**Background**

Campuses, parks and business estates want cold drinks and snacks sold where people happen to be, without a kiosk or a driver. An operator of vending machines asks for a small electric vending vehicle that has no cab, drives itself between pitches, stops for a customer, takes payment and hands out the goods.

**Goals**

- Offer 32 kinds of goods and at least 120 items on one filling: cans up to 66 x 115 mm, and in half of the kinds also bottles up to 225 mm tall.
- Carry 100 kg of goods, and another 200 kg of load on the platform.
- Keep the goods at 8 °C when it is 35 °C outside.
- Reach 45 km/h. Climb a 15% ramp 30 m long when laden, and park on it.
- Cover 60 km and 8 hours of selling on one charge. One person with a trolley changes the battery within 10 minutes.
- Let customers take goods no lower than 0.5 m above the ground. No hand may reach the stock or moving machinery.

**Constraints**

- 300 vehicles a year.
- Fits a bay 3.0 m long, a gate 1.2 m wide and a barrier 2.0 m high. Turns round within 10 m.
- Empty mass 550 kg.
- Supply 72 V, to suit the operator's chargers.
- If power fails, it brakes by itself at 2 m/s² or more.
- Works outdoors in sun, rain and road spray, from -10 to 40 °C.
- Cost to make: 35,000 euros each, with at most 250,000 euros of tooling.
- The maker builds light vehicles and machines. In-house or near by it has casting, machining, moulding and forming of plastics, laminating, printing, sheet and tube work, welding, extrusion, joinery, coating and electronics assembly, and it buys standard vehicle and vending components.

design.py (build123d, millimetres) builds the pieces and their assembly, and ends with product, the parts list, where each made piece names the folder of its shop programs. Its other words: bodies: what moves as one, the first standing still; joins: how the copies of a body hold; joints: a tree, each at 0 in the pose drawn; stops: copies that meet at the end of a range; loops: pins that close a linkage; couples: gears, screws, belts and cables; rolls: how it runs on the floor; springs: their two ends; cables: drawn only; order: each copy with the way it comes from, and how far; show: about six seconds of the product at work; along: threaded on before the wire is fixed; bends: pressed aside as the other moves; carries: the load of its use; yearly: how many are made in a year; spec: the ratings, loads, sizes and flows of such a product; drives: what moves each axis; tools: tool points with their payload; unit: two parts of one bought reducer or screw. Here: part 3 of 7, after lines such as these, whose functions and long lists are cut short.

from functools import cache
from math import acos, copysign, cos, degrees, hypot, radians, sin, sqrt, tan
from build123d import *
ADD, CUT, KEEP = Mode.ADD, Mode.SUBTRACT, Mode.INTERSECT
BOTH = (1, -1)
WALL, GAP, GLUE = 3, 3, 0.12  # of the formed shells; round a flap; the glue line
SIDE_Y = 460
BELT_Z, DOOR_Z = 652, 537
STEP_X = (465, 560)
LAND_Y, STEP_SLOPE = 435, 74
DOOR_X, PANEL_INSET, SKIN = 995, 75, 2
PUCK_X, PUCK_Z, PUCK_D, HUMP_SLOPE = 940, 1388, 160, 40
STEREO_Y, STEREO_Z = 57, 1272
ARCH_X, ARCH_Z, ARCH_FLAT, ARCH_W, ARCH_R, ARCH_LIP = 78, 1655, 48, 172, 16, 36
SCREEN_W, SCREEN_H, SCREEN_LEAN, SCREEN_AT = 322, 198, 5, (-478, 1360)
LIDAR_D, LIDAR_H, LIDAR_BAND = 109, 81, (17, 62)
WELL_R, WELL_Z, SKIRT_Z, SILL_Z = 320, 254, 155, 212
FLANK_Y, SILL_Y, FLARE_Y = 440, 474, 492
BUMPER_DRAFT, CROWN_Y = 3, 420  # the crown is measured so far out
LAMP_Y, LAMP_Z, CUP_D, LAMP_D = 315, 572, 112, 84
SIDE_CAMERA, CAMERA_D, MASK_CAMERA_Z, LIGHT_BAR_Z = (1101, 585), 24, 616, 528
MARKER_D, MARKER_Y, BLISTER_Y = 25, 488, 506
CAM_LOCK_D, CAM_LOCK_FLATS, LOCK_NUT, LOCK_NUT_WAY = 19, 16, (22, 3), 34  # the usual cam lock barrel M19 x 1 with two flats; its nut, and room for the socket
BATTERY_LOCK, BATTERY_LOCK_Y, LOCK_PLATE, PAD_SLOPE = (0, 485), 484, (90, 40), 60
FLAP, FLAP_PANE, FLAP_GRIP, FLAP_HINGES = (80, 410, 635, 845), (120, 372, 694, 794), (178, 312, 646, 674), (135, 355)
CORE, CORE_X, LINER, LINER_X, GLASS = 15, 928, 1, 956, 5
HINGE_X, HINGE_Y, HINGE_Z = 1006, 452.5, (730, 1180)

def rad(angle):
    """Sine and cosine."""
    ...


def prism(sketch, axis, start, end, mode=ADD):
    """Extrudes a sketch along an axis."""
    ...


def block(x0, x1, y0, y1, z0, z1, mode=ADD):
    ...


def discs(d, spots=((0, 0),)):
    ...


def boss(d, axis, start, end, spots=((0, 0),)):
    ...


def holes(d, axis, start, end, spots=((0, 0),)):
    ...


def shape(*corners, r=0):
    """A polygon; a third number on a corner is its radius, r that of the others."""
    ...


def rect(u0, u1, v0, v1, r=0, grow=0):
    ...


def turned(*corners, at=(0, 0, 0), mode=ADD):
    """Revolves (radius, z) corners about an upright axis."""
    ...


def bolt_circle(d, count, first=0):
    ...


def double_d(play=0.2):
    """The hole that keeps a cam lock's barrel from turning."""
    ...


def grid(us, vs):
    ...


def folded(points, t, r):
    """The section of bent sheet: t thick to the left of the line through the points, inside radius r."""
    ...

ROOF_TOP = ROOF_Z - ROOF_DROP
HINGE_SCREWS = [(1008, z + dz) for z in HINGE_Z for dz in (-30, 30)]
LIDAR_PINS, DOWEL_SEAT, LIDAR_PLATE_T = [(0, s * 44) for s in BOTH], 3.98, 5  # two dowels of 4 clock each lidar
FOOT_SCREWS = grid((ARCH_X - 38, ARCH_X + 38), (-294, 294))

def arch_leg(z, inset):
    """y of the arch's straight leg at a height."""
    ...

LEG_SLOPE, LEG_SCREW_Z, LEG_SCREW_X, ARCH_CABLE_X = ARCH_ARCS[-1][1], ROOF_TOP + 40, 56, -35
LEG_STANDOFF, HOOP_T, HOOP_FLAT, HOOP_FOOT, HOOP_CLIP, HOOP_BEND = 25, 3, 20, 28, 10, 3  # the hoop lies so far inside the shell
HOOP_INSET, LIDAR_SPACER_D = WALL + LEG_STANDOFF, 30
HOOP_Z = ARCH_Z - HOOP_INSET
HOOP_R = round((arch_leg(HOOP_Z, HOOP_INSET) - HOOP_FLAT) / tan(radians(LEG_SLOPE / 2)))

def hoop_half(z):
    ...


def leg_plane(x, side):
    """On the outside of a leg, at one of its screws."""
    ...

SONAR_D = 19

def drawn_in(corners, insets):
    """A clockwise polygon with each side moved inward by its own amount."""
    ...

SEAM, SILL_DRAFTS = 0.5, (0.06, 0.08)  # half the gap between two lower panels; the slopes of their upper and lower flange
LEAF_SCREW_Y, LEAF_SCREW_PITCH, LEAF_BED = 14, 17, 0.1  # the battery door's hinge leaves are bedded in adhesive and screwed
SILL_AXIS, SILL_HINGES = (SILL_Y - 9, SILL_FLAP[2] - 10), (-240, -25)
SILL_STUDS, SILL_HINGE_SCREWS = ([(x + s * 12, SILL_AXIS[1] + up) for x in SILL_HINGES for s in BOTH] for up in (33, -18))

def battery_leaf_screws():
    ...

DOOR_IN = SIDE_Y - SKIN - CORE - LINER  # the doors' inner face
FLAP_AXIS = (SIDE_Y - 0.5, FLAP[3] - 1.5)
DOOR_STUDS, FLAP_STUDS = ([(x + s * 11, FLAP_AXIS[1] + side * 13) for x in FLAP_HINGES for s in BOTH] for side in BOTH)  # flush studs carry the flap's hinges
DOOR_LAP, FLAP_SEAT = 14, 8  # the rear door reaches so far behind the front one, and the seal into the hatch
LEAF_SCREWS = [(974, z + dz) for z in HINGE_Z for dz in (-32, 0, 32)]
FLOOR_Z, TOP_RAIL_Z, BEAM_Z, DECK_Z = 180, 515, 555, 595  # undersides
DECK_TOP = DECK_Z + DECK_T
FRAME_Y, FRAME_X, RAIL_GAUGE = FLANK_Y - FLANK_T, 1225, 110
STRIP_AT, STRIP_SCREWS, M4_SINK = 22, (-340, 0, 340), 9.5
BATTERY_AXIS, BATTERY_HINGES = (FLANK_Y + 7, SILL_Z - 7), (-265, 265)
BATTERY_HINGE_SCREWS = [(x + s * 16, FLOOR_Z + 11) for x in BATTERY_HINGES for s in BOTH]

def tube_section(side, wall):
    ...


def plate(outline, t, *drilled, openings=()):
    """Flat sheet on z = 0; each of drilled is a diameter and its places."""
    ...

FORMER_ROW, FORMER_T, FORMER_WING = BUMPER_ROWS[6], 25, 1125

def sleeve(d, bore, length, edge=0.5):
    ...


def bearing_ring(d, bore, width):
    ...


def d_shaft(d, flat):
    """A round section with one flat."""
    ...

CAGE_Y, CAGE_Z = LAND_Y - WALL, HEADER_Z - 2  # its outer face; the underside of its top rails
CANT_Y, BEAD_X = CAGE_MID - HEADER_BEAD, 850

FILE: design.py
def make_arch_hoop():
    """It closes the shell from below, and carries the lidar on the cage's beam; its feet turn outward, under the shell."""
    under, foot = HOOP_INSET + HOOP_T, ROOF_TOP + HOOP_T
    toe = arch_leg(foot, HOOP_INSET) + HOOP_FOOT
    upper = [(toe, foot), (arch_leg(foot, HOOP_INSET), foot, HOOP_BEND), (arch_leg(HOOP_Z, HOOP_INSET), HOOP_Z, HOOP_R)]
    lower = [(toe, ROOF_TOP), (arch_leg(ROOF_TOP, under), ROOF_TOP, HOOP_BEND + HOOP_T), (arch_leg(HOOP_Z - HOOP_T, under), HOOP_Z - HOOP_T, HOOP_R - HOOP_T)]
    far = [(-c[0], *c[1:]) for c in upper[::-1] + lower]
    taper = [(hoop_half(z), z) for z in (ROOF_TOP - 1, HOOP_Z + 1)]
    with BuildPart() as p:
        prism(shape(*upper, *far, *lower[::-1]), "x", -ARCH_W, ARCH_W)
        prism(shape(*taper, *[(-x, z) for x, z in taper[::-1]]), "y", -500, 500, KEEP)
        for a, b in grid(BOTH, BOTH):
            prism(shape(*[(a * (taper[0][0] - u), b * (toe - v)) for u, v in ((HOOP_CLIP, 0), (0, HOOP_CLIP), (-1, -1))]), "z", ROOF_TOP, foot, CUT)
        holes(6.6, "z", ROOF_TOP, foot, [(x - ARCH_X, y) for x, y in FOOT_SCREWS])
        holes(6.6, "z", HOOP_Z - HOOP_T, HOOP_Z)
        holes(12, "z", HOOP_Z - HOOP_T, HOOP_Z, [(ARCH_CABLE_X, 0)])
        with Locations([leg_plane(x * LEG_SCREW_X, side).offset(-HOOP_INSET) for x in BOTH for side in BOTH]):
            Cylinder(2.75, 4 * HOOP_T, mode=CUT)
    return p.part


def make_arch_standoff():
    return plate(hexagon(8), LEG_STANDOFF, (5, [(0, 0)]))


def make_lidar_spacer():
    return sleeve(LIDAR_SPACER_D, 6.6, LEG_STANDOFF - LIDAR_PLATE_T, 0)


# ---------------------------------------------------------------- cabinet
FOAM = 25
ROOM_X, ROOM_Y, ROOM_Z = (-800, 530), (-CAGE_Y, LAND_Y - FOAM - 2 * LINER), (DECK_TOP + FOAM + LINER, CAGE_Z - FOAM - LINER)
OPENING_Z = (ROOM_Z[0] + 6, ROOM_Z[1])
SHELL_X = (ROOM_X[0] - FOAM - LINER, ROOM_X[1] + FOAM + LINER)
LANES, LANE, LEVELS = 8, 75, (820, 980)
TRAY_XS, TRAY_FRONT, TRAY_DEPTH, TRAY_T, TRAY_LIP = (-467, 197), -175, 480, 1.2, 18
UPRIGHT, UPRIGHT_WALL, UPRIGHT_FOOT, BAY_HALF, UPRIGHT_YS, RAIL_HOLE = 20, 1.5, 3, 312, (-160, 270), 21
# The rack is screwed to the deck and to the roof bows through hard spacers in the foam; the two middle uprights share a foot
FOOT_XS, FOOT_HOLE, HARD_POINT_D = (TRAY_XS[0] - BAY_HALF - UPRIGHT / 2, sum(TRAY_XS) / 2, TRAY_XS[1] + BAY_HALF + UPRIGHT / 2), 20, 50
HARD_POINTS = grid(FOOT_XS, [y + FOOT_HOLE for y in UPRIGHT_YS])
DIVIDER_H, DIVIDER_T, DIVIDER_FRONT, TAB, TAB_YS = 105, 1, 30, 20, (70, 250, 430)
# A lane takes five cans up to 66 x 115. They stand between two turns on the riser rod, clear of the wire, and pass 2 under the upper tray's lip; the upper lanes take bottles to 225
COIL_R, COIL_WIRE, COIL_PITCH, COIL_TURNS, COIL_BEND, COIL_TAIL = 34, 4, 85, 5, 8, 44
RISER_TOP, RISER_BEND, RISER_NOSE, RISER_SLOPE, RISER_BACK, RISER_RETURN, LABEL_T = 25, 8, 8, 20, 440, 370, 2
COIL_Z, COIL_ROOT = COIL_R + COIL_WIRE / 2 + 0.5, 20
LANE_XS = [(k - (LANES - 1) / 2) * LANE for k in range(LANES)]
MOTOR_SCREWS = ((-20, 40), (20, 40))  # from the lane's axis
DUCTS, DUCT_D = ((100, 715), (-100, 715)), 90  # cold air comes in by the first and goes back by the second
DUCT_Y, DUCT_H, DUCT_FLANGE, DUCT_END, DUCT_SLOTS = (-33, 236), 18, 12, -740, range(-620, 421, 130)
GUARD_Y, GUARD_SCREWS = (-420, -208), grid((-400, -228), (802, 833))
CABINET_CABLE = (365, 720)
BELT_XS, BELT_Y, BELT_W, BELT_T, ROLLER_D, ROLLER_Z, CHEEK_T = (-762, 22), -302, 200, 1.5, 40, 732, 6
CHEEK_Y = BELT_W / 2 + 4
BED_SCREWS, BED_T = (-660, -370, -80), 2
BELT_FEET, BELT_FOOT_Z = (-720, -130), 696
CLEATS, CLEAT, FIRST_CLEAT = 5, (10, 8), -540
LIGHT_Y, LIGHT_L = -330, 560
# The bin is sunk through the floor, so that a bottle on end clears the shutter by 15; foam closes the well under the deck
BIN_X, BIN_BACK, BIN_LEADS = (56, ROOM_X[1] - 12), TRAY_FRONT - 2, (480, 740)
BIN_FLOOR, BIN_FLOOR_Y, BIN_KNEE = BEAM_Z, (-404, -300), ROOM_Z[0] + 70
BIN_WELL, WELL_FOAM, WELL_WALL = (BIN_X[0] - 2, BIN_X[1] + 2, BIN_FLOOR_Y[0] - 1, -237), (DECK_Z - BIN_FLOOR) / 2, 18
# One valve drains the bin and its well, and one the evaporator's pan; both drip on the road ahead of the battery
BIN_DRAIN, PAN_DRAIN = (500, BIN_FLOOR_Y[1] - 5), (610, -195)
DRAIN_D, DRAIN_WALL, DRAIN_STUB, DRAIN_BILL, DRAIN_GRIP = 20, 2, 20, 22, 0.4


def deck_size():
    return rect(SHELL_X[0], SHELL_X[1], ROOM_Y[0], ROOM_Y[1] + LINER)


def make_ceiling_foam(openings=()):
    return plate(deck_size(), FOAM, (HARD_POINT_D, HARD_POINTS), (KEEPER_SPACER_D, KEEPER_SCREWS), openings=openings)


def make_ceiling_liner(openings=()):
    return plate(deck_size(), LINER, (6.6, HARD_POINTS + KEEPER_SCREWS), openings=openings)


def make_floor_foam():
    return make_ceiling_foam([rect(*BIN_WELL)])


def make_floor_liner():
    return make_ceiling_liner([rect(*BIN_WELL)])


def make_well_frame():
    return plate(rect(*BIN_WELL, 0, WELL_WALL), WELL_FOAM, openings=[rect(*BIN_WELL)])


def make_well_bottom():
    return plate(rect(*BIN_WELL, 0, WELL_WALL), WELL_FOAM, (DRAIN_D, [BIN_DRAIN]))


def make_drain_valve():
    """A duckbill: its lips let water out, and keep spray and warm air from coming in."""
    r, t, slit = DRAIN_D / 2, DRAIN_WALL, 0.2
    with BuildPart() as p:
        turned((r - t, -t), (r + 5, -t), (r + 5, 0), (r, 0), (r, DRAIN_STUB - 2), (r - 1, DRAIN_STUB), (r - t, DRAIN_STUB))
        for root, lip, mode in ((r, slit + t / 2, ADD), (r - t, slit, CUT)):
            prism(shape((-root, -t), (root, -t), (lip, -DRAIN_BILL), (-lip, -DRAIN_BILL)), "x", -root, root, mode)
    return p.part


def make_hard_point():
    return sleeve(HARD_POINT_D, 6.6, FOAM, 0)


def back_size():
    return rect(*SHELL_X, DECK_TOP, CAGE_Z)


def make_back_foam():
    return plate(back_size(), FOAM)


def make_back_liner():
    return plate(rect(*SHELL_X, *ROOM_Z), LINER)


def make_back_skin():
    return plate(back_size(), LINER)


def end_wall(t, *drilled):
    return plate(rect(*ROOM_Y, *ROOM_Z), t, *drilled)


def make_rear_wall_foam():
    return end_wall(FOAM, (40, [CABINET_CABLE]), (20, GUARD_SCREWS))


def make_rear_wall_liner():
    return end_wall(LINER, (40, [CABINET_CABLE]), (3.2, GUARD_SCREWS))


def make_front_wall_foam():
    return end_wall(FOAM, (DUCT_D + 1, DUCTS))


def make_front_wall_liner():
    return end_wall(LINER, (DUCT_D + 1, DUCTS))


def duct_section():
    """A flat hat whose flanges lie on v = 0."""
    y0, y1 = DUCT_Y
    return folded([(y1 + DUCT_FLANGE, 0), (y1, 0), (y1, LINER - DUCT_H), (y0, LINER - DUCT_H), (y0, 0), (y0 - DUCT_FLANGE, 0)], LINER, LINER)


def make_wall_duct():
    """Covers the supply port, and leads the cold air up the front wall."""
    with BuildPart() as p:
        prism(duct_section(), "x", 0, ROOM_Z[1] - ROOM_Z[0] - DUCT_H)
    return p.part


def make_ceiling_duct():
    """Lets it fall on the trays through slots, and out of its far end."""
    y0, y1 = DUCT_Y
    with BuildSketch() as openings:
        add(rect(ROOM_X[1] - DUCT_H + LINER, ROOM_X[1], y0 + 5, y1 - 5))
        with Locations([(x, (y0 + y1) / 2) for x in DUCT_SLOTS]):
            SlotOverall(70, 6, rotation=90)
    with BuildPart() as p:
        prism(duct_section(), "x", DUCT_END, ROOM_X[1])
        prism(openings.sketch, "z", -DUCT_H, 0, CUT)
    return p.part


def opening_corners(grow):
    """One opening behind both doors, so that every tray pulls out."""
    (x0, x1), (z0, z1), sill = ROOM_X, OPENING_Z, BELT_Z + 36
    corners = [(x0, sill), (x0, z1), (x1, z1), (x1, sill + 40), (STEP_X[0] - 10, z0), (40 - STEP_X[0], z0), (-STEP_X[0] - 10, sill)]
    return [(*c, 20 + grow / 2) for c in drawn_in(corners, [-grow] * len(corners))]


def make_cabinet_face():
    return plate(back_size(), WALL, openings=[shape(*opening_corners(0))])


# The hollow seals are squeezed by 2, at 30 N/m: 50 N on the cam, and 1 N m at the handle
SEAL_T, SEAL_WALL, SEAL_EDGES = 9, 1.2, (14, 2)  # the last are the outer and the inner edge, from the opening


def make_door_seal():
    def band(inset):
        return shape(*opening_corners(SEAL_EDGES[0] - inset)) - shape(*opening_corners(SEAL_EDGES[1] + inset))

    with BuildPart() as p:
        prism(band(0), "z", 0, SEAL_T)
        prism(band(SEAL_WALL), "z", SEAL_WALL, SEAL_T - SEAL_WALL, CUT)
    return p.part


# The mullion swings out with the rear door. Two spring bolts hold it, and the front door's cam turns behind it
MULLION, MULLION_Z, SPACER_W, DOOR_BOLT_X, KEEPER = 34, (OPENING_Z[0] + 2, OPENING_Z[1] - 2), 30, 8, (60, 40, 20, 3)
BOLT_D, BOLT_R, BOLT_L, BOLT_OUT, BOLT_STROKE, BOLT_HOLES = 8, 8, 60, 15, 14, ((16, -8), (16, -52))
DOOR_BOLT_Z = (ROOM_Z[1] - KEEPER[2] - 3, ROOM_Z[0] + KEEPER[2] + 3)
MULLION_SCREWS = [(DOOR_BOLT_X + u, z + s * v) for z, s in zip(DOOR_BOLT_Z, BOTH) for u, v in BOLT_HOLES]
KEEPER_Y = BOLT_R - CAGE_Y - BOLT_D / 2 - 0.2 - KEEPER[3]
KEEPER_SCREWS, KEEPER_SPACER_D = [(DOOR_BOLT_X + s * 18, -CANT_Y) for s in BOTH], 25  # through hard spacers in the foam, into the deck and the cant rail


def make_mullion():
    with BuildPart() as p:
        prism(rect(-MULLION, MULLION, *MULLION_Z, 3), "z", 0, WALL)
        with Locations([(x, z, WALL) for x, z in MULLION_SCREWS]):
            CounterSinkHole(2.25, M4_SINK / 2, counter_sink_angle=90)
    return p.part


def make_mullion_spacer():
    with BuildPart() as p:
        block(DOOR_LAP - SPACER_W, DOOR_LAP, -DOOR_IN, -LAND_Y, *MULLION_Z)
    return p.part


def make_meeting_seal():
    """Its ends butt against the door seal."""
    section = (MULLION - SEAL_EDGES[0], MULLION - SEAL_EDGES[1], 0, SEAL_T)
    with BuildPart() as p:
        prism(rect(*section) - rect(*section, 0, -SEAL_WALL), "y", OPENING_Z[0] - SEAL_EDGES[1], OPENING_Z[1] + SEAL_EDGES[1])
    return p.part


KEEPER_HOLES = [(x - DOOR_BOLT_X, y - KEEPER_Y) for x, y in KEEPER_SCREWS]


def make_bolt_keeper():
    length, foot, high, t = KEEPER
    with BuildPart() as p:
        prism(shape((0, 0), (foot, 0), (foot, t), (t, t), (t, high), (0, high)), "x", -length / 2, length / 2)
        holes(6.6, "z", 0, t, KEEPER_HOLES)
    return p.part


def make_keeper_spacer():
    return sleeve(KEEPER_SPACER_D, 6.6, FOAM, 0)


def make_door_bolt_case():
    """The bolt shoots along z, and its knob points along x."""
    with BuildPart() as p:
        block(-BOLT_R, 3 * BOLT_R, -BOLT_R, BOLT_R, -BOLT_L, 0)
        holes(BOLT_D + 0.2, "z", 4 - BOLT_L, 0)
        block(0, 3 * BOLT_R, -3.1, 3.1, -26 - BOLT_STROKE, -20, CUT)
        holes(4, "y", -BOLT_R, BOLT_R, BOLT_HOLES)
    return p.part


def make_spring_bolt():
    """Its tapered tip draws the door onto its seal."""
    r, tail = BOLT_D / 2, 4 - BOLT_L + BOLT_STROKE
    with BuildPart() as p:
        turned((0, tail), (r, tail), (r, BOLT_OUT - 6), (r - 2.5, BOLT_OUT), (0, BOLT_OUT))
        boss(6, "x", 0, 38, [(0, -23)])
    return p.part


UPRIGHT_HOLES = [LEVELS[0] - RAIL_HOLE + 20 * k for k in range(-1, 20)]

def make_upright():
    with BuildPart() as p:
        prism(tube_section(UPRIGHT, UPRIGHT_WALL), "z", ROOM_Z[0] + UPRIGHT_FOOT, ROOM_Z[1] - UPRIGHT_FOOT)
        holes(3.4, "x", -UPRIGHT, UPRIGHT, [(0, z) for z in UPRIGHT_HOLES])
    return p.part


def upright_foot(count):
    return plate(rect(-count * UPRIGHT / 2, count * UPRIGHT / 2, -FOOT_HOLE - UPRIGHT / 2 - 5, 12, 3), UPRIGHT_FOOT, (6.6, [(0, 0)]), (6, [((k - (count - 1) / 2) * UPRIGHT, -FOOT_HOLE) for k in range(count)]))


def make_upright_foot():
    return upright_foot(1)


def make_middle_foot():
    return upright_foot(2)


# Telescopic slides 35 x 12.7: x runs along the lanes, y down from the tray's underside, z away from the uprights
RAIL_SPAN, RAIL_MID, SLIDE, TRAY_TRAVEL = UPRIGHT_YS[1] - UPRIGHT_YS[0], sum(UPRIGHT_YS) / 2, (35, 12.7), 400
SLIDE_SCREWS = [(s * RAIL_SPAN / 2, RAIL_HOLE - TRAY_T) for s in BOTH]
RUNNER_TAB, RUNNER_T, LIP_SCREW, FLOOR_SCREW = 31, 5, 11, TRAY_DEPTH - 9


def slide_channel(inset, z0, z1, web):
    """A channel about the screws' line, with its web between two heights."""
    low, high = (RAIL_HOLE - TRAY_T + s * (SLIDE[0] / 2 - inset) for s in (-1, 1))
    return rect(low, high, z0, z1) - (rect(low + 1.5, high - 1.5, z0, z1) - rect(low, high, *web))


def make_tray_rail():
    with BuildPart() as p:
        prism(slide_channel(0, 0, 10, (0, 1.5)), "x", -RAIL_SPAN / 2 - 9, RAIL_SPAN / 2 + 9)
        holes(4.5, "z", 0, 1.5, SLIDE_SCREWS)
    return p.part


def make_front_runner():
    """The moving member, with the bracket that the tray lies on."""
    (wide, z), lip = SLIDE, TRAY_FRONT - RAIL_MID
    tail = lip + FLOOR_SCREW
    with BuildPart() as p:
        prism(slide_channel(1.7, 5.5, z, (z - 1.5, z)) + rect(0, 12, z, z + 1.5) + rect(0, 1.5, 2, z), "x", lip + RUNNER_T, tail + 7)
        block(lip, lip + RUNNER_T, 3, TRAY_LIP - TRAY_T, z - 1.5, RUNNER_TAB + 9)
        block(tail - 7, tail + 7, 0, RUNNER_T, z, RUNNER_TAB + 9)
        holes(9, "z", z - 1.5, z, SLIDE_SCREWS)
        holes(4, "x", lip, lip + RUNNER_T, [(LIP_SCREW - TRAY_T, RUNNER_TAB)])
        holes(4, "y", 0, RUNNER_T, [(tail, RUNNER_TAB)])
    return p.part


def make_rear_runner():
    front = make_front_runner()
    with BuildPart() as p:
        add(front)
        mirror(about=Plane.YZ, mode=Mode.REPLACE)
    return p.part


def make_tray_latch():
    """The slide's release lever, in the tray's y and z."""
    return plate(shape((RUNNER_T, 16, 3), (RUNNER_T, -8), (-4, -16, 10), (-10, -28, 6), (-26, -28, 2), (-26, -21, 2), (-16, -18, 6), (-8, 16, 3)), 4)


TRAY_HALF, TRAY_SCREW_X = LANES * LANE / 2 + 4, BAY_HALF - RUNNER_TAB
DIVIDER_XS = [(k - LANES / 2) * LANE for k in range(LANES + 1)]


def make_tray():
    """Its floor is z = 0, and the back of its label lip y = 0."""
    section = folded([(-TRAY_T, -TRAY_LIP), (-TRAY_T, 0), (TRAY_DEPTH, 0), (TRAY_DEPTH, 92)][::-1], TRAY_T, TRAY_T)
    with BuildPart() as p:
        prism(section, "x", -TRAY_HALF, TRAY_HALF)
        holes(4.5, "y", -2, 1, [(s * TRAY_SCREW_X, -LIP_SCREW) for s in BOTH])
        holes(3.2, "y", -2, 1, [(0, -LIP_SCREW)])
        holes(4.5, "z", -2, 1, [(s * TRAY_SCREW_X, FLOOR_SCREW) for s in BOTH])
        holes(12, "y", TRAY_DEPTH - 1, TRAY_DEPTH + 2, [(x, COIL_Z) for x in LANE_XS])
        holes(3.4, "y", TRAY_DEPTH - 1, TRAY_DEPTH + 2, [(x + u, COIL_Z + v) for x in LANE_XS for u, v in MOTOR_SCREWS])
        with Locations(*grid(DIVIDER_XS, TAB_YS)):
            Box(DIVIDER_T + 0.3, TAB + 0.4, 4, mode=CUT)
    return p.part


def make_divider():
    tabs = [c for y in TAB_YS[::-1] for c in ((y + TAB / 2, 0), (y + TAB / 2, -TRAY_T), (y - TAB / 2, -TRAY_T), (y - TAB / 2, 0))]
    end = TRAY_DEPTH - 4
    return plate(shape((DIVIDER_FRONT, 0), (DIVIDER_FRONT, 58, 10), (DIVIDER_FRONT + 42, DIVIDER_H, 14), (end, DIVIDER_H, 4), (end, 0), *tabs), DIVIDER_T)


def make_label_strip():
    """The riser rods of a tray are welded to it, and slide into the coils with it."""
    return plate(rect(-TRAY_HALF, TRAY_HALF, -TRAY_LIP, -2, 2), LABEL_T, (4.5, [(x, -LIP_SCREW) for x in (-TRAY_SCREW_X, 0, TRAY_SCREW_X)]))


RISER_Y, RISER_Z = -TRAY_T - LABEL_T - COIL_WIRE / 2, RISER_TOP - COIL_WIRE / 2
RISER_CORNERS = ((RISER_Y, 2 - TRAY_LIP), (RISER_Y, RISER_NOSE), (RISER_Y + (RISER_Z - RISER_NOSE) / tan(radians(RISER_SLOPE)), RISER_Z), (RISER_BACK, RISER_Z))


def make_riser_rod():
    """In the tray's y and z. The goods ride on its upper leg; the lower one holds the coil down."""
    low = RISER_Z - 2 * RISER_BEND
    with BuildLine() as wire:
        FilletPolyline(*RISER_CORNERS, radius=RISER_BEND)
        ThreePointArc(RISER_CORNERS[-1], (RISER_BACK + RISER_BEND, RISER_Z - RISER_BEND), (RISER_BACK, low))
        Line((RISER_BACK, low), (RISER_BACK - RISER_RETURN, low))
    with BuildPart() as p:
        sweep(Plane(RISER_CORNERS[0], z_dir=(0, 1, 0)) * discs(COIL_WIRE), wire.wire())
    return p.part


def make_riser_web():
    """Welded between the legs of a riser rod, it makes a beam of them"""
    top = RISER_Z - COIL_WIRE / 2
    return plate(rect(RISER_BACK - RISER_RETURN, RISER_BACK, top - 2 * RISER_BEND + COIL_WIRE, top), TRAY_T)


TAIL_START = (COIL_R - COIL_BEND - COIL_TAIL, COIL_BEND, 0)


def make_coil():
    """Wound left-handed about z; the straight tail lies across it on z = 0."""
    with BuildLine() as wire:
        tail = Line(TAIL_START, (COIL_R - COIL_BEND, COIL_BEND, 0))
        TangentArc(tail @ 1, (COIL_R, 0, 0), tangent=(1, 0, 0))
    helix = Edge.make_helix(COIL_PITCH, COIL_PITCH * COIL_TURNS, COIL_R, lefthand=True)
    with BuildPart() as p:
        sweep(Plane(TAIL_START, z_dir=(1, 0, 0)) * discs(COIL_WIRE), wire.wire())
        sweep(Plane(helix @ 0, z_dir=(0, -1, 0)) * discs(COIL_WIRE), helix, is_frenet=True)
    return p.part


ADAPTER_FACE, ADAPTER_T, ADAPTER_HUB, ADAPTER_EAR, LANE_SHAFT = -4, 2.5, 7.5, 10, (8, 6.5)
LANE_TIP = TRAY_T + COIL_ROOT + ADAPTER_FACE - ADAPTER_T


def adapter_blank():
    """Parted on its disc's back."""
    with BuildPart() as p:
        with BuildSketch(Plane.XY.offset(ADAPTER_FACE - ADAPTER_T)):
            Circle(19)
        extrude(amount=ADAPTER_T, taper=2)
        with BuildSketch(Plane.XY.offset(ADAPTER_FACE)):
            with Locations(*[(s * ADAPTER_EAR, COIL_BEND) for s in BOTH]):
                RectangleRounded(2.8, 9, 1)
        extrude(amount=8.5, taper=1)
        with BuildSketch(Plane.XY.offset(ADAPTER_FACE - ADAPTER_T)):
            Circle(6.5)
        extrude(amount=-ADAPTER_HUB, taper=1)
        prism(d_shaft(*(size + 0.2 for size in LANE_SHAFT)), "z", -20, ADAPTER_FACE - ADAPTER_T, CUT)
        holes(3.4, "z", ADAPTER_FACE - ADAPTER_T, ADAPTER_FACE)
    return p.part


def make_coil_adapter():
    """Takes the coil's tail in its two ears, which the dividers keep it from leaving."""
    blank = adapter_blank()
    with BuildPart() as p:
        add(blank)
        holes(COIL_WIRE - 0.1, "x", -20, 20, [(COIL_BEND, 0)])
    return p.part


LANE_BOX = 16


def make_lane_motor():
    """z = 0 is the face on the tray; the motor lies behind it."""
    with BuildPart() as p:
        prism(rect(-28, 28, -20, 58, 6), "z", -LANE_BOX, 0)
        boss(28, "z", -LANE_BOX - 38, -LANE_BOX, [(0, 38)])
        block(-24, -12, -6, 20, -LANE_BOX - 9, -LANE_BOX)  # home switch
        holes(LANE_SHAFT[0] + 0.1, "z", -LANE_BOX, 0)
        holes(3, "z", -10, 0, MOTOR_SCREWS)
    return p.part


def make_lane_shaft():
    with BuildPart() as p:
        boss(LANE_SHAFT[0], "z", -LANE_BOX - 0.2, 2)
        boss(16, "z", -LANE_BOX - 7, -LANE_BOX - 0.2)  # cam of the home switch
        prism(d_shaft(*LANE_SHAFT), "z", 2, LANE_TIP)
        holes(3, "z", LANE_TIP - 9, LANE_TIP)
    return p.part


ROLLER_BEARING, ROLLER_FLAT = (10, 22, 6), (3, 16)
ROLLER_SEAT = ROLLER_BEARING[1] + 0.02  # the ring by the motor is set with retaining compound; the other cheek slides off for a new belt
ROLLER_FACE, ROLLER_CROWN = CHEEK_Y - 2, (0.4, 50)  # each end falls away so much over this length, which keeps the belt in the middle
IDLER_PIN, TAKE_UP, JACK_L = 8, 14, 25  # the idler's shaft lies in two slots, where a jack screw at each end tensions and tracks the belt
IDLER_BORE, IDLER_SHAFT_D = 20, 12
BELT_MOTOR_SCREWS = [(0, s * 26) for s in BOTH]


CHEEK_SCREWS = [(x, ROLLER_Z) for x in BED_SCREWS] + [(x, BELT_FOOT_Z) for x in BELT_FEET]
CHEEK_MOTOR_HOLES = [(BELT_XS[1] + u, ROLLER_Z + v) for u, v in BELT_MOTOR_SCREWS]
CHEEK_RISE, LEDGE_Z, FENCE_Y = 14, LEVELS[0] - 42, ROOM_Y[0] + 2  # 232 are clear between inner cheek and fence, so a bottle that falls across lies on the belt


def cheek(rise):
    outline = rect(BELT_XS[0] - 26, BELT_XS[1] + 26, BELT_FOOT_Z - 9, ROLLER_Z + ROLLER_D / 2 + rise, 8)
    slot = rect(BELT_XS[0] - 30, BELT_XS[0] + TAKE_UP, ROLLER_Z - IDLER_PIN / 2 - 0.1, ROLLER_Z + IDLER_PIN / 2 + 0.1, 1)
    return plate(outline - slot, CHEEK_T, (ROLLER_SEAT, [(BELT_XS[1], ROLLER_Z)]), (4.5, CHEEK_SCREWS))


def make_belt_cheek():
    """The motor's screws are sunk in it, clear of the cleats."""
    plain = cheek(CHEEK_RISE)
    with BuildPart() as p:
        add(plain)
        with Locations([(x, z, CHEEK_T) for x, z in CHEEK_MOTOR_HOLES]):
            CounterSinkHole(2.25, M4_SINK / 2, counter_sink_angle=90)
    return p.part


def make_outer_cheek():
    return cheek(0)


def make_belt_fence():
    y, shelf = BELT_Y - CHEEK_Y - CHEEK_T, ROLLER_Z + ROLLER_D / 2
    with BuildPart() as p:
        prism(folded([(y, ROLLER_Z - 10), (y, shelf), (FENCE_Y, shelf), (FENCE_Y, LEDGE_Z)], TRAY_T, TRAY_T), "x", BELT_XS[0] + 20, BELT_XS[1] - 28)
        holes(4.5, "y", y - TRAY_T, y, [(x, ROLLER_Z) for x in BED_SCREWS])
    return p.part


def make_belt_foot():
    top = BELT_FOOT_Z + 8
    with BuildPart() as p:
        prism(folded([(-CHEEK_Y, top), (-CHEEK_Y, ROOM_Z[0]), (CHEEK_Y, ROOM_Z[0]), (CHEEK_Y, top)], BED_T, BED_T), "x", -30, 30)
        holes(3.4, "y", -CHEEK_Y, CHEEK_Y, [(0, BELT_FOOT_Z)])
    return p.part


def make_belt_bed():
    top = ROLLER_D / 2 - 0.3
    with BuildPart() as p:
        prism(folded([(CHEEK_Y, -12), (CHEEK_Y, top), (-CHEEK_Y, top), (-CHEEK_Y, -12)], BED_T, BED_T), "x", BELT_XS[0] + 26, BELT_XS[1] - 26)
        holes(3.4, "y", -CHEEK_Y, CHEEK_Y, [(x, 0) for x in BED_SCREWS])
    return p.part


def roller_crown():
    r, (fall, length) = ROLLER_D / 2, ROLLER_CROWN
    return (r - fall, -ROLLER_FACE), (r, length - ROLLER_FACE), (r, ROLLER_FACE - length), (r - fall, ROLLER_FACE)


def make_belt_roller():
    j, face, end = ROLLER_BEARING[0] / 2 + 0.005, ROLLER_FACE, CHEEK_Y + CHEEK_T
    with BuildPart() as p:
        turned((0, -end), (j - 0.5, -end), (j, 0.5 - end), (j, -CHEEK_Y), (6.5, -CHEEK_Y), (6.5, -face), *roller_crown(), (6.5, face), (6.5, CHEEK_Y), (j, CHEEK_Y), (j, end), (4, end), (4, end + 18), (0, end + 18))
        block(-5, 5, ROLLER_FLAT[0], 5, end + 18 - ROLLER_FLAT[1], end + 18, CUT)
    return p.part


def make_idler_roller():
    r = ROLLER_BEARING[1] / 2 - 0.005
    housing = [(r + 0.5, ROLLER_FACE), (r, ROLLER_FACE - 0.5), (r, ROLLER_FACE - ROLLER_BEARING[2]), (IDLER_BORE / 2, ROLLER_FACE - ROLLER_BEARING[2])]
    return round_unit(*roller_crown(), *housing, *[(u, -v) for u, v in housing[::-1]])


JACK_HOLES = [(0, s * (CHEEK_Y + CHEEK_T / 2)) for s in BOTH]


def idler_shaft_blank():
    r, shoulder, end = ROLLER_BEARING[0] / 2 + 0.005, ROLLER_FACE - ROLLER_BEARING[2], CHEEK_Y + CHEEK_T + 3
    half = [(IDLER_SHAFT_D / 2, shoulder), (r, shoulder), (r, CHEEK_Y - 0.5), (r - 0.5, CHEEK_Y), (IDLER_PIN / 2, CHEEK_Y), (IDLER_PIN / 2, end - 0.5), (IDLER_PIN / 2 - 0.5, end), (0, end)]
    return round_unit(*[(u, -v) for u, v in half[::-1]], *half)


def make_idler_shaft():
    blank = idler_shaft_blank()
    with BuildPart() as p:
        add(blank)
        holes(4, "x", -IDLER_PIN, IDLER_PIN, JACK_HOLES)
    return p.part


def make_roller_bearing_inner():
    return bearing_ring(13.8, ROLLER_BEARING[0], ROLLER_BEARING[2])


def make_roller_bearing_outer():
    return bearing_ring(ROLLER_BEARING[1], 14.2, ROLLER_BEARING[2])


def make_belt():
    run, wrap, (wide, high) = BELT_XS[1] - BELT_XS[0], radians(180) * ROLLER_D / 2, CLEAT
    along = [FIRST_CLEAT + k * 2 * (run + wrap) / CLEATS for k in range(CLEATS)]
    with BuildSketch() as s:
        with Locations((sum(BELT_XS) / 2, ROLLER_Z)):
            SlotCenterToCenter(BELT_XS[1] - BELT_XS[0], ROLLER_D + 2 * BELT_T)
            SlotCenterToCenter(BELT_XS[1] - BELT_XS[0], ROLLER_D, mode=CUT)
        for x, side in [(x, 1) if x < BELT_XS[1] else (2 * BELT_XS[1] + wrap - x, -1) for x in along]:
            root = ROLLER_Z + side * (ROLLER_D / 2 + BELT_T)
            add(shape((x - wide / 2, root), (x + wide / 2, root), (x + wide / 4, root + side * high), (x - wide / 4, root + side * high)))
    with BuildPart() as p:
        prism(s.sketch, "y", BELT_Y - BELT_W / 2, BELT_Y + BELT_W / 2)
    return p.part


def make_belt_motor():
    with BuildPart() as p:
        prism(rect(-23, 23, -32, 32, 5), "z", 0, 34)
        boss(42, "z", 34, 104)
        holes(24, "z", 0, 2)
        holes(14.1, "z", 0, 26)
        holes(4, "z", 0, 10, BELT_MOTOR_SCREWS)
    return p.part


def make_belt_output():
    with BuildPart() as p:
        boss(14, "z", 2, 25.8)
        prism(d_shaft(8.04, 7.04), "z", 0, 20, CUT)
    return p.part


def make_belt_ledge():
    """Sheds the goods onto the belt."""
    y, top = UPRIGHT_YS[0] - UPRIGHT / 2, LEDGE_Z
    with BuildPart() as p:
        prism(folded([(y, top - 13), (y, top), (BELT_Y + CHEEK_Y + 1, top - 10)], TRAY_T, TRAY_T), "x", ROOM_X[0] + 1, BELT_XS[1] + 26)
    return p.part


def make_belt_guard():
    """Covers the gap behind the idler."""
    with BuildPart() as p:
        prism(folded([(ROOM_X[0], 845), (ROOM_X[0], 790), (BELT_XS[0] - 6, 768)], TRAY_T, TRAY_T), "y", *GUARD_Y)
        holes(4.5, "x", ROOM_X[0], ROOM_X[0] + TRAY_T, GUARD_SCREWS)
    return p.part


CURTAIN_Y, CURTAIN_Z, CURTAIN_T = (-404, -200), 692, 10  # all goods fall through this light curtain
CURTAIN_BEAMS = [(sum(CURTAIN_Y) / 2 + 22 * k, CURTAIN_Z) for k in range(-4, 5)]


def make_pickup_bin():
    """Its ledge lies on the cabinet's floor, and carries the flap's lock and switch."""
    ledge, (front, back) = ROOM_Z[0], BIN_FLOOR_Y
    with BuildPart() as p:
        prism(folded([(FENCE_Y, ledge), (front, ledge), (front, BIN_FLOOR), (back, BIN_FLOOR), (BIN_BACK, BIN_KNEE), (BIN_BACK, LEDGE_Z)], TRAY_T, TRAY_T), "x", *BIN_X)
        holes(16, "y", TRAY_FRONT - 20, TRAY_FRONT, [BIN_LEADS])
        holes(4, "z", ledge, ledge + TRAY_T, BIN_STUDS)
        holes(6, "z", BIN_FLOOR, BIN_FLOOR + TRAY_T, [(BIN_DRAIN[0], BIN_DRAIN[1] - 5)])
    return p.part


def bin_side():
    front, back = BIN_FLOOR_Y
    return shape((front, BIN_KNEE), (front, BIN_FLOOR), (back, BIN_FLOOR), (BIN_BACK, BIN_KNEE))


def make_bin_wall():
    """Keeps goods from rolling under the belt."""
    return plate(rect(FENCE_Y, BIN_BACK, ROOM_Z[0], ROLLER_Z - 27, 3) + bin_side(), TRAY_T, (5, CURTAIN_BEAMS))


def make_bin_end():
    return plate(bin_side() & rect(FENCE_Y, BIN_BACK, BIN_FLOOR, ROOM_Z[0]), TRAY_T)


# A shutter closes the bin off from the lanes and the belt. It draws back under the tray only for a sale, while a bolt locks the flap
SHUTTER_X, SHUTTER_Z, SHUTTER_T, SHUTTER_STROKE = (52.5, 494), LEVELS[0] - TRAY_LIP - 5, 2, 262
# Shut, its front edge lies in the groove of a keeper on the door, which bears it on the road and against a hand in the hatch
SHUTTER_KEEPER_X, SHUTTER_KEEPER_Z, SHUTTER_KEEPER_T = (60, SHUTTER_X[1]), (SHUTTER_Z - 7, SHUTTER_Z + 33), 20
SHUTTER_GROOVE_W, SHUTTER_GROOVE_DEPTH, SHUTTER_LEAD_IN, SHUTTER_GROOVE_Z = 3, 15, 4, SHUTTER_Z + SHUTTER_T / 2
SHUTTER_FRONT = SHUTTER_KEEPER_T - DOOR_IN - SHUTTER_GROOVE_DEPTH + 2
CARRIAGE_AT, CARRIAGE_L, STAND_TOP = (275, -138), 56, SHUTTER_Z - 42
CARRIAGE_SCREWS, STAND_SCREWS = grid((-16, 16), (-18, 18)), grid((-32, 32), (40, SHUTTER_STROKE))
FLAP_BOLT_AT, FLAP_BOLT_STROKE, STRIKER_X = (392, -418, 662), 12, (330, 388)
# A coded magnetic switch senses the flap itself: it opens by 2.5 degrees, while the striker still stands in the bolt's way
FLAP_SWITCH_AT, FLAP_SWITCH, MAGNET_D, MAGNET_GAP = (345, *FLAP_BOLT_AT[1:]), (26, 13), 16, 3
LEDGE_FOOT_T, LEDGE_FOOT_Z = 2, ROOM_Z[0] + TRAY_T - FLAP_BOLT_AT[2]
LOCK_STUDS, SWITCH_STUDS = ((-9, 0), (69, 0)), ((-20, 0), (20, 0))
BIN_STUDS = [(at[0] + u, at[1] + v) for at, studs in ((FLAP_BOLT_AT, LOCK_STUDS), (FLAP_SWITCH_AT, SWITCH_STUDS)) for u, v in studs]


def make_shutter():
    top = SHUTTER_Z + SHUTTER_T
    with BuildPart() as p:
        prism(folded([(SHUTTER_X[1], top), (SHUTTER_X[0], top), (SHUTTER_X[0], ROLLER_Z - 22)], SHUTTER_T, SHUTTER_T), "y", SHUTTER_FRONT, CARRIAGE_AT[1] + CARRIAGE_L / 2)
        holes(4.5, "z", SHUTTER_Z, top, [(CARRIAGE_AT[0] + u, CARRIAGE_AT[1] + v) for u, v in CARRIAGE_SCREWS])
    return p.part


def make_shutter_keeper():
    face = SHUTTER_KEEPER_T - DOOR_IN
    flank = [(face, SHUTTER_GROOVE_W / 2 + SHUTTER_LEAD_IN), (face - SHUTTER_LEAD_IN, SHUTTER_GROOVE_W / 2), (face - SHUTTER_GROOVE_DEPTH, SHUTTER_GROOVE_W / 2)]
    groove = shape(*[(y, SHUTTER_GROOVE_Z + s * z) for s in BOTH for y, z in flank[::s]])
    with BuildPart() as p:
        block(*SHUTTER_KEEPER_X, -DOOR_IN, face, *SHUTTER_KEEPER_Z)
        prism(groove, "x", *SHUTTER_KEEPER_X, CUT)
    return p.part


def make_shutter_stand():
    """Like the slide, it has its origin under the middle of the carriage."""
    floor = ROOM_Z[0] - STAND_TOP
    with BuildPart() as p:
        prism(folded([(-95, floor), (-75, floor), (-75, -BED_T), (75, -BED_T), (75, floor), (95, floor)], BED_T, BED_T), "y", -20, SHUTTER_STROKE + 20)
        holes(3.4, "z", -BED_T, 0, STAND_SCREWS)
    return p.part


def make_shutter_slide():
    near, far = -CARRIAGE_L / 2, SHUTTER_STROKE + CARRIAGE_L / 2
    with BuildPart() as p:
        block(-38, 38, near - 8, far + 8, 0, 3)
        block(-20, 20, near - 8, far + 8, 3, 38)
        prism(rect(-20, 20, 16, 38) - rect(-14, 14, 16, 22) - rect(-20, 20, 22, 30), "y", near, far, CUT)
        boss(34, "y", far + 8, far + 88, [(0, 20)])
        holes(4.5, "z", 0, 3, STAND_SCREWS)
    return p.part


def make_shutter_carriage():
    top = SHUTTER_Z - STAND_TOP
    with BuildPart() as p:
        prism(rect(-25, 25, 17, top) - rect(-14, 14, 16, 22, 0, 0.1) - rect(-20, 20, 22, 30, 0, 0.1), "y", -CARRIAGE_L / 2, CARRIAGE_L / 2)
        holes(4, "z", top - 8, top, CARRIAGE_SCREWS)
    return p.part


def ledge_foot(studs):
    prism(rect(studs[0][0] - 7, studs[1][0] + 7, -12, 12, 3) - discs(4.5, studs), "z", LEDGE_FOOT_Z, LEDGE_FOOT_Z + LEDGE_FOOT_T)


def make_flap_switch():
    (wide, deep), face = FLAP_SWITCH, FENCE_Y - FLAP_SWITCH_AT[1]
    with BuildPart() as p:
        ledge_foot(SWITCH_STUDS)
        prism(rect(-wide / 2, wide / 2, face, face + deep, 2), "z", LEDGE_FOOT_Z, 10)
    return p.part


def make_flap_magnet():
    with BuildPart() as p:
        boss(MAGNET_D, "z", 0, SIDE_Y - SKIN - WALL + FENCE_Y - MAGNET_GAP)
        holes(4, "z", 0, 11)
    return p.part


def make_flap_lock():
    """The bolt leaves it at the origin, toward -x."""
    with BuildPart() as p:
        ledge_foot(LOCK_STUDS)
        prism(rect(0, 60, -12, 12, 3), "z", LEDGE_FOOT_Z, 12)
        holes(BOLT_D + 0.2, "x", 0, 20)
        holes(12.2, "x", 20, 40 + FLAP_BOLT_STROKE)
    return p.part


def make_flap_bolt():
    with BuildPart() as p:
        boss(BOLT_D, "x", -1, 20 + FLAP_BOLT_STROKE)
        chamfer(p.edges().group_by(Axis.X)[0], 1)
        boss(12, "x", 20 + FLAP_BOLT_STROKE, 40 + FLAP_BOLT_STROKE)
    return p.part


def make_flap_striker():
    (x0, x1), (x, y, z) = STRIKER_X, FLAP_BOLT_AT
    with BuildPart() as p:
        prism(folded([(x0, SKIN - SIDE_Y), (x1, SKIN - SIDE_Y), (x1, y + 10)], WALL, WALL), "z", z - 10, z + 10)
        holes(BOLT_D + 2, "x", x1 - WALL, x1, [(y, z)])
        holes(4, "y", SKIN - SIDE_Y, SKIN + WALL - SIDE_Y, [FLAP_SWITCH_AT[::2]])
    return p.part


def make_cabinet_light():
    with BuildPart() as p:
        prism(shape((-9, 0), (9, 0), (9, -9, 5), (-9, -9, 5)), "x", -LIGHT_L / 2, LIGHT_L / 2)
    return p.part


# ---------------------------------------------------------------- hinges and locks
FLAP_LEAF_T, LEAF_T = 2, 3


def hinge_leaf(section, r, length, fixed):
    """One half of a hinge about z: the fixed one has the outer knuckles and the pin."""
    inner = length / 5
    with BuildPart() as p:
        prism(section, "z", -length / 2, length / 2)
        if fixed:
            boss(2 * r, "z", -length / 2, length / 2)
            holes(2 * r + 0.6, "z", -inner - 0.1, inner + 0.1)
            boss(r, "z", -inner - 0.1, inner + 0.1)
        else:
            holes(2 * r + 0.6, "z", -length / 2, -inner)
            holes(2 * r + 0.6, "z", inner, length / 2)
            boss(2 * r, "z", -inner, inner)
            holes(r + 0.1, "z", -inner, inner)
    return p.part


def drilled_leaf(leaf, spots, x, z):
    """With holes for M4, given on the flank, for the hinge whose pin is at x and z."""
    with BuildPart() as p:
        add(leaf)
        holes(4.5, "y", -40, 40, [(v - z, u - x) for u, v in spots[:2]])
    return p.part


def make_door_hinge_base():
    """x runs away from the door, y outward."""
    land, screw = LAND_Y - HINGE_Y, HINGE_SCREWS[0][0] - HINGE_X
    with BuildPart() as p:
        prism(rect(-5, 5, land, 0) + discs(10), "z", -23, 23)
        prism(rect(-6, 14, -38, 38, 4), "y", land, land + 4)
        block(-10, 6, land, 6, -15.1, 15.1, CUT)
        boss(5, "z", -15.1, 15.1)
        holes(5.5, "y", land, land + 4, [(screw, z - HINGE_Z[0]) for x, z in HINGE_SCREWS[:2]])
    return p.part


def make_door_hinge_leaf():
    """Its gooseneck reaches round the edge of the quarter panel."""
    stile = SIDE_Y - SKIN - CORE - HINGE_Y
    neck = (discs(34) - discs(24)) & rect(-30, 3, -30, stile)
    with BuildPart() as p:
        prism(neck + rect(-3, 3, -14, 0) + discs(10), "z", -15, 15)
        block(-48, -10, stile - 3, stile, -45, 45)
        holes(5.1, "z", -15, 15)
        holes(5.5, "y", stile - 3, stile, [(x - HINGE_X, z - HINGE_Z[0]) for x, z in LEAF_SCREWS[:3]])
    return p.part


def make_flap_hinge_base():
    """For the three level hinges x is up and y outward."""
    skin = SIDE_Y - SKIN - FLAP_AXIS[0]
    return drilled_leaf(hinge_leaf(rect(0, 21, skin - FLAP_LEAF_T, skin), 3.5, 36, True), DOOR_STUDS, FLAP_HINGES[0], FLAP_AXIS[1])


def make_flap_hinge_leaf():
    skin = SIDE_Y - SKIN - FLAP_AXIS[0]
    return drilled_leaf(hinge_leaf(rect(-21, 0, skin - FLAP_LEAF_T, skin), 3.5, 36, False), FLAP_STUDS, FLAP_HINGES[0], FLAP_AXIS[1])


def make_sill_hinge_base():
    """The gooseneck's arm comes to rest on its lip when the flap is level."""
    back = FRAME_Y - SILL_AXIS[0]
    section = shape((0, 1.5), (9, 1.5), (9, 5), (0, 5), (-9, 2), (-9, back + LEAF_T), (-26, back + LEAF_T), (-26, back), (-6, back), (-6, -1), (0, -1))
    return drilled_leaf(hinge_leaf(section, 4, 40, True), SILL_HINGE_SCREWS, SILL_HINGES[0], SILL_AXIS[1])


def make_sill_hinge_leaf():
    skin = SILL_Y - WALL - SILL_AXIS[0]
    neck = (discs(44) - discs(38)) & rect(-1.5, 30, -30, skin)
    return drilled_leaf(hinge_leaf(neck + rect(-1.5, 1.5, -20, 0) + rect(19, 42, skin - LEAF_T, skin), 4, 40, False), SILL_STUDS, SILL_HINGES[0], SILL_AXIS[1])


def make_battery_hinge_base():
    back = FLANK_Y - BATTERY_AXIS[0]
    return drilled_leaf(hinge_leaf(rect(-22, 0, back, back + LEAF_T), 5, 50, True), BATTERY_HINGE_SCREWS, BATTERY_HINGES[0], BATTERY_AXIS[1])


def battery_leaf_threads():
    """Their mouths, in the hinge's own frame."""
    return [BATTERY_PINS[0].inverse() * at.location for at in battery_leaf_screws()[:3]]


def make_battery_hinge_leaf():
    under = lambda y: SILL_Z + (BATTERY_AXIS[0] + y - FLANK_Y) * SILL_DRAFTS[1] - BATTERY_AXIS[1] - LEAF_BED
    leaf = hinge_leaf(shape((4, 0), (4, 13), (under(13), 13), (under(0), 0)), 5, 50, False)
    with BuildPart() as p:
        add(leaf)
        for side in BOTH:  # two heels come to rest on the base when the door is level
            block(FLANK_Y + LEAF_T - BATTERY_AXIS[0], 4, 7, 13, side * 3, side * 11)
        with Locations(battery_leaf_threads()):
            Cylinder(2, 10, mode=CUT)
    return p.part


def lock_barrel(head, depth):
    """z = 0 is the panel's outer face."""
    with BuildPart() as p:
        prism(head, "z", 0, 4)
        chamfer(p.edges().group_by(Axis.Z)[-1], 1.5)
        prism(double_d(0), "z", -depth, 0)
        holes(12.1, "z", -depth, 4)
    return p.part


def make_lock_nut():
    return plate(hexagon(LOCK_NUT[0]), LOCK_NUT[1], (CAM_LOCK_D, [(0, 0)]))


CAM_DRIVE, CAM_T, CAM_REACH, CAM_RAMP, CAM_PLAY = (8, 6.5), 3, 44, (15, 14), 0.5
DOOR_LOCK_DEPTH, SILL_LOCK_DEPTH, BATTERY_LOCK_DEPTH = SIDE_Y - CAGE_Y, 10, BATTERY_LOCK_Y - FRAME_Y + CAM_PLAY


def lock_core(depth, top=6):
    with BuildPart() as p:
        boss(12, "z", -depth - 0.1, 4.1)
        boss(14, "z", 4.1, top)
        prism(d_shaft(*CAM_DRIVE), "z", -depth - CAM_T, -depth - 0.1)
        holes(4, "z", -depth - CAM_T, 7.5 - depth - CAM_T)
        block(-0.8, 0.8, -4, 4, top - 3, top, CUT)
    return p.part


def flat_cam(half):
    return plate(rect(-half, half, -half, CAM_REACH, 4), CAM_T, openings=[d_shaft(CAM_DRIVE[0] + 0.2, CAM_DRIVE[1] + 0.2)])


def make_lock_cam():
    return flat_cam(9)


def make_sill_cam():
    """Cranked past the lock's nut, back to the panel."""
    rise = SILL_LOCK_DEPTH - WALL - CAM_PLAY
    with BuildPart() as p:
        prism(folded([(-9, 0), (15, 0), (23, rise), (CAM_REACH, rise)], CAM_T, 1.5), "x", -9, 9)
        prism(d_shaft(CAM_DRIVE[0] + 0.2, CAM_DRIVE[1] + 0.2), "z", 0, CAM_T, CUT)
    return p.part


def make_door_cam():
    """Its two bent wings are ramps that draw the door onto its seal."""
    (length, slope), root = CAM_RAMP, 15
    tip, tongue = (root + length * rad(slope)[1], -length * rad(slope)[0]), flat_cam(root - 1)
    with BuildPart() as p:
        add(tongue)
        prism(folded([(-tip[0], tip[1]), (-root, 0), (root, 0), tip], CAM_T, CAM_T), "y", 22, CAM_REACH - 4)
    return p.part


HANDLE_L, HANDLE_TOP = 54, 9


def make_door_lock():
    return lock_barrel(rect(-14, 14, -26, 62, 13), DOOR_LOCK_DEPTH)


def make_door_handle():
    """The key frees it, and it turns the core; like that it lies along x."""
    with BuildPart() as p:
        prism(rect(-10, HANDLE_L, -10, 10, 9), "z", 4.1, HANDLE_TOP)
        chamfer(p.edges().group_by(Axis.Z)[-1], 1)
        holes(14, "z", 4, HANDLE_TOP)
        turned((0, 0), (7, 0), (6, 1), (0, 1), at=(HANDLE_L - 11, 0, HANDLE_TOP))
    return p.part


def make_door_lock_core():
    return lock_core(DOOR_LOCK_DEPTH, HANDLE_TOP + 0.5)


def make_sill_lock():
    return lock_barrel(discs(28), SILL_LOCK_DEPTH)


def make_sill_lock_core():
    return lock_core(SILL_LOCK_DEPTH)


def make_battery_lock():
    return lock_barrel(discs(28), BATTERY_LOCK_DEPTH)


def make_battery_lock_core():
    return lock_core(BATTERY_LOCK_DEPTH)


def make_flap_grip():
    with BuildPart() as p:
        prism(rect(*FLAP_GRIP, 3, 4), "y", -SIDE_Y - 2, -SIDE_Y)
        prism(rect(*FLAP_GRIP, 3, -0.4), "y", -SIDE_Y, 12 - SIDE_Y)
        prism(rect(*FLAP_GRIP, 6, -4), "y", -SIDE_Y - 2, 10 - SIDE_Y, CUT)
    return p.part


# ---------------------------------------------------------------- sensors and lamps; z = 0 is the seat, z points outward
def round_unit(*corners):
    with BuildPart() as p:
        turned(*corners)
    return p.part


def make_lidar_case():
    r, (low, high) = LIDAR_D / 2, LIDAR_BAND
    with BuildPart() as p:
        turned((0, 0), (r - 1, 0), (r, 1), (r, low), (r - 5, low), (r - 5, high), (r, high), (r, LIDAR_H, 5), (0, LIDAR_H))
        holes(6, "z", 0, 12)
        holes(4.04, "z", 0, 5, LIDAR_PINS[:1])
        with BuildSketch():  # the second dowel only clocks it, in a slot
            with Locations(LIDAR_PINS[1]):
                SlotOverall(5.5, 4.04, rotation=90)
        extrude(amount=5, mode=CUT)
    return p.part


def make_lidar_plate():
    """Lies under the plastic: it spreads the screw's force and carries the dowels."""
    return plate(rect(-15, 15, -51, 51, 8), LIDAR_PLATE_T, (6.6, [(0, 0)]), (DOWEL_SEAT, LIDAR_PINS))


def make_lidar_dowel():
    return round_unit((0, 0), (1.6, 0), (2, 0.4), (2, 11.6), (1.6, 12), (0, 12))


def make_camera_bar():
    """Keeps the two cameras of the stereo pair parallel"""
    return plate(rect(-STEREO_Y - 18, STEREO_Y + 18, -18, 18, 12), CHEEK_T, (CAMERA_D, [(s * STEREO_Y, 0) for s in BOTH]))


def make_lidar_window():
    return sleeve(LIDAR_D - 2, LIDAR_D - 10, LIDAR_BAND[1] - LIDAR_BAND[0], 0)


def make_gnss_antenna():
    r = PUCK_D / 2
    return round_unit((0, 0), (r - 14, 0), (r, 1.5), (r, 5), (r - 30, 24, 70), (0, 27))


def make_fin_antenna():
    rows = ((0, 160, 58, 0), (14, 150, 44, -3), (30, 112, 18, -20), (58, 44, 8, -46))  # height, length, width, shift
    rings = [Edge.make_ellipse(length / 2, width / 2).moved(Pos(shift, 0, z)) for z, length, width, shift in rows]
    with BuildPart() as p:
        loft([Face(Wire([ring])) for ring in rings])
    return p.part


def make_camera():
    r = CAMERA_D / 2 - 0.07
    return round_unit((0, -34), (r, -34), (r, 0), (r - 4, 0), (r - 6, 2), (0, 3))


def make_sonar():
    r = SONAR_D / 2 - 0.05
    return round_unit((0, -26), (r, -26), (r, 0), (r - 1, 1), (0, 1))


def make_drop_sensor():
    return plate(rect(*CURTAIN_Y, CURTAIN_Z - 7, CURTAIN_Z + 7, 2), CURTAIN_T)


def make_door_switch():
    with BuildPart() as p:
        prism(rect(-10, 10, -14, 14, 2), "z", 0, 10)
    return p.part


def make_marker():
    r = MARKER_D / 2 - 0.05
    return round_unit((0, -26), (r, -26), (r, 0, 8), (0, 3))


CUP_TILT, CUP_DEPTH = 11, 62


def make_lamp_cup():
    r = CUP_D / 2 - 0.1
    with BuildPart() as p:
        turned((0, -CUP_DEPTH), (r, -CUP_DEPTH), (r, 20), (r - 3, 20), (r - 5, -30), (0, -30))
        split(bisect_by=Plane.XY.rotated((0, CUP_TILT, 0)), keep=Keep.BOTTOM)
    return p.part


def make_lamp_lens():
    r = LAMP_D / 2
    with BuildPart() as p:
        turned((0, -30), (r, -30), (r, -18), (r - 14, -12, 40), (0, -10))
        boss(9, "z", -18, -9.5, [(0, 0), *bolt_circle(24, 6), *bolt_circle(48, 12, 15)])  # one optic to each diode
    return p.part


def make_stop_lamp():
    with BuildPart() as p:
        prism(rect(-120, 120, -12, 12, 11), "z", 0, 9)
        fillet(p.edges().group_by(Axis.Z)[-1], 5)
    return p.part


def make_light_bar():
    z, half, nose, crown, corner = FORMER_ROW
    r = CROWN_Y ** 2 / (2 * crown)
    band = discs(2 * r + 6, [(nose - r, 0)]) - discs(2 * r - 0.3, [(nose - r, 0)])
    with BuildPart() as p:
        prism(band & rect(1200, 1400, -130, 130), "z", LIGHT_BAR_Z - 6, LIGHT_BAR_Z + 14)
        prism(shape((-130, LIGHT_BAR_Z - 6), (130, LIGHT_BAR_Z - 6), (80, LIGHT_BAR_Z + 14), (-80, LIGHT_BAR_Z + 14)), "x", 1200, 1400, KEEP)
        for row in (0, 1):  # two staggered rows of diamonds
            for y in range(30 * row - 100, 101 - 30 * row, 20):
                z, face = LIGHT_BAR_Z + 8 * row, nose + 3 - y * y / (2 * r)
                prism(shape((y - 7, z), (y, z - 4), (y + 7, z), (y, z + 4)), "x", face - 1, face + 1)
        boss(11.9, "x", nose - 16, nose + 1, [(0, LIGHT_BAR_Z)])
    return p.part

def make_terminal():
    """Touch screen with its card reader, in the pod's own frame."""
    with BuildPart() as p:
        prism(rect(1 - SCREEN_W / 2, SCREEN_W / 2 - 1, 1, SCREEN_H - 1, 9), "y", -6, 0)
        prism(rect(-140, 140, 70, SCREEN_H - 22, 6), "y", 0, 22)
        prism(rect(*SCREEN_VIEW), "y", -6, -5, CUT)
        holes(14, "y", -6, -5, [(READER_X, 70)])
        for z in range(105, 160, 12):  # slots of the loudspeaker
            prism(rect(READER_X - 14, READER_X + 14, z, z + 4, 1.5), "y", -6, -4, CUT)
        prism(shape((-6, 6), (-10, 8), (-10, 14), (-6, 21)), "x", 12 - SCREEN_W / 2, SCREEN_W / 2 - 12)  # ledge under the screen
    return p.part


SCREEN_VIEW, READER_X = (-140, 86, 30, SCREEN_H - 24), 122


def make_terminal_glass():
    with BuildPart() as p:
        prism(rect(*SCREEN_VIEW), "y", -6, -5)
    return p.part


def make_speaker():
    return round_unit((0, 0), (22, 0), (22, 8), (36, 16), (40, 16), (40, 19), (33, 19), (10, 11), (0, 13))


def make_stop_button():
    return round_unit((0, -52), (11.1, -52), (11.1, 0), (15, 0), (15, 8), (10, 8), (10, 14), (20, 14), (20, 24, 7), (0, 26))


# ---------------------------------------------------------------- electrics
UNITS = {  # on the deck: middle, length, width, height
    "Computer": ((-1115, -248), 170, 270, 85),
    "Inverter": ((-1115, 240), 170, 240, 80),
    "Converter 12 V": ((1110, -230), 130, 180, 70),
    "Converter 24 V": ((1110, 230), 130, 180, 70),
    "Front junction": ((1110, 0), 130, 160, 70),
    "Rear junction": ((-1110, 0), 130, 160, 70),
    "Backup battery": ((780, -320), 170, 100, 110),
    "Contactor box": ((-885, 265), 100, 150, 85),
    "Cooling unit": ((745, -10), 350, 420, 330),
    "Brake actuator": ((920, 345), 110, 100, 90),
}
SOCKET_D, SOCKET_L = 14, 10  # keyed push-pull plugs; single cores of 6 mm2 and more end in ring lugs on studs, under boots
JUNCTION_YS = range(-66, 67, 22)
SOCKETS = {  # on the front and back faces as (y, z), on top as (x, y)
    "Computer": {"front": grid(range(-70, 101, 34), [50])},
    "Inverter": {"front": grid(range(-105, 16, 30), [55]), "top": grid([65], (40, 85))},
    "Converter": {"back": grid((-60, -20, 20, 60), [42])},
    "Junction": {"front": grid(JUNCTION_YS, (24, 50)), "back": grid(JUNCTION_YS, [50]) + grid(JUNCTION_YS, [24]), "top": grid((-30, 0, 30), (-45, 0, 45))},
    "Backup battery": {"front": grid((-25, 25), [80])},
    "Contactor box": {"top": grid([-30], range(-56, 57, 28)) + grid([25], (-10, 35, -55))},
}
BOARDS = {"Vending board": ((-885, -10), 100, 160), "Control board": ((-885, -250), 100, 150)}  # both are varnished against dew
BOARD_PLUGS = {
    "Vending board": {**{f"tray {k + 1}": (38, 32 * k - 48) for k in range(4)}, "computer": (-38, -52), "supply": (-38, -30), "belt": (-38, -10), "lights": (-38, 8), "drop": (-38, 28), "door": (-38, 48),
                      "flap": (-26, 72), "shutter": (-6, 72), "switch": (12, 72)},
    "Control board": {"junction": (-38, -30), "computer": (-38, -6), "battery": (-38, 12), "inverter": (-38, 32), "button": (38, -26), "contactor": (38, 0), "parking": (38, 26),
                      "inlet": (28, -68), "charge": (12, -68), "pressure": (-16, 68)},
}
STANDOFF, BOARD_T, UNIT_FOOT = 10, 1.6, 4
WAY_X, WAY_Y, WAY_D, MOTOR_WAY, PIPE_WAY = 960, 50, 46, 165, (640, 270)
PILOT_WAY = (-WAY_X, -MOTOR_WAY)
DECK_WAYS = [*grid((-WAY_X, WAY_X), (-WAY_Y, WAY_Y)), PIPE_WAY, PILOT_WAY, (-WAY_X, MOTOR_WAY)]
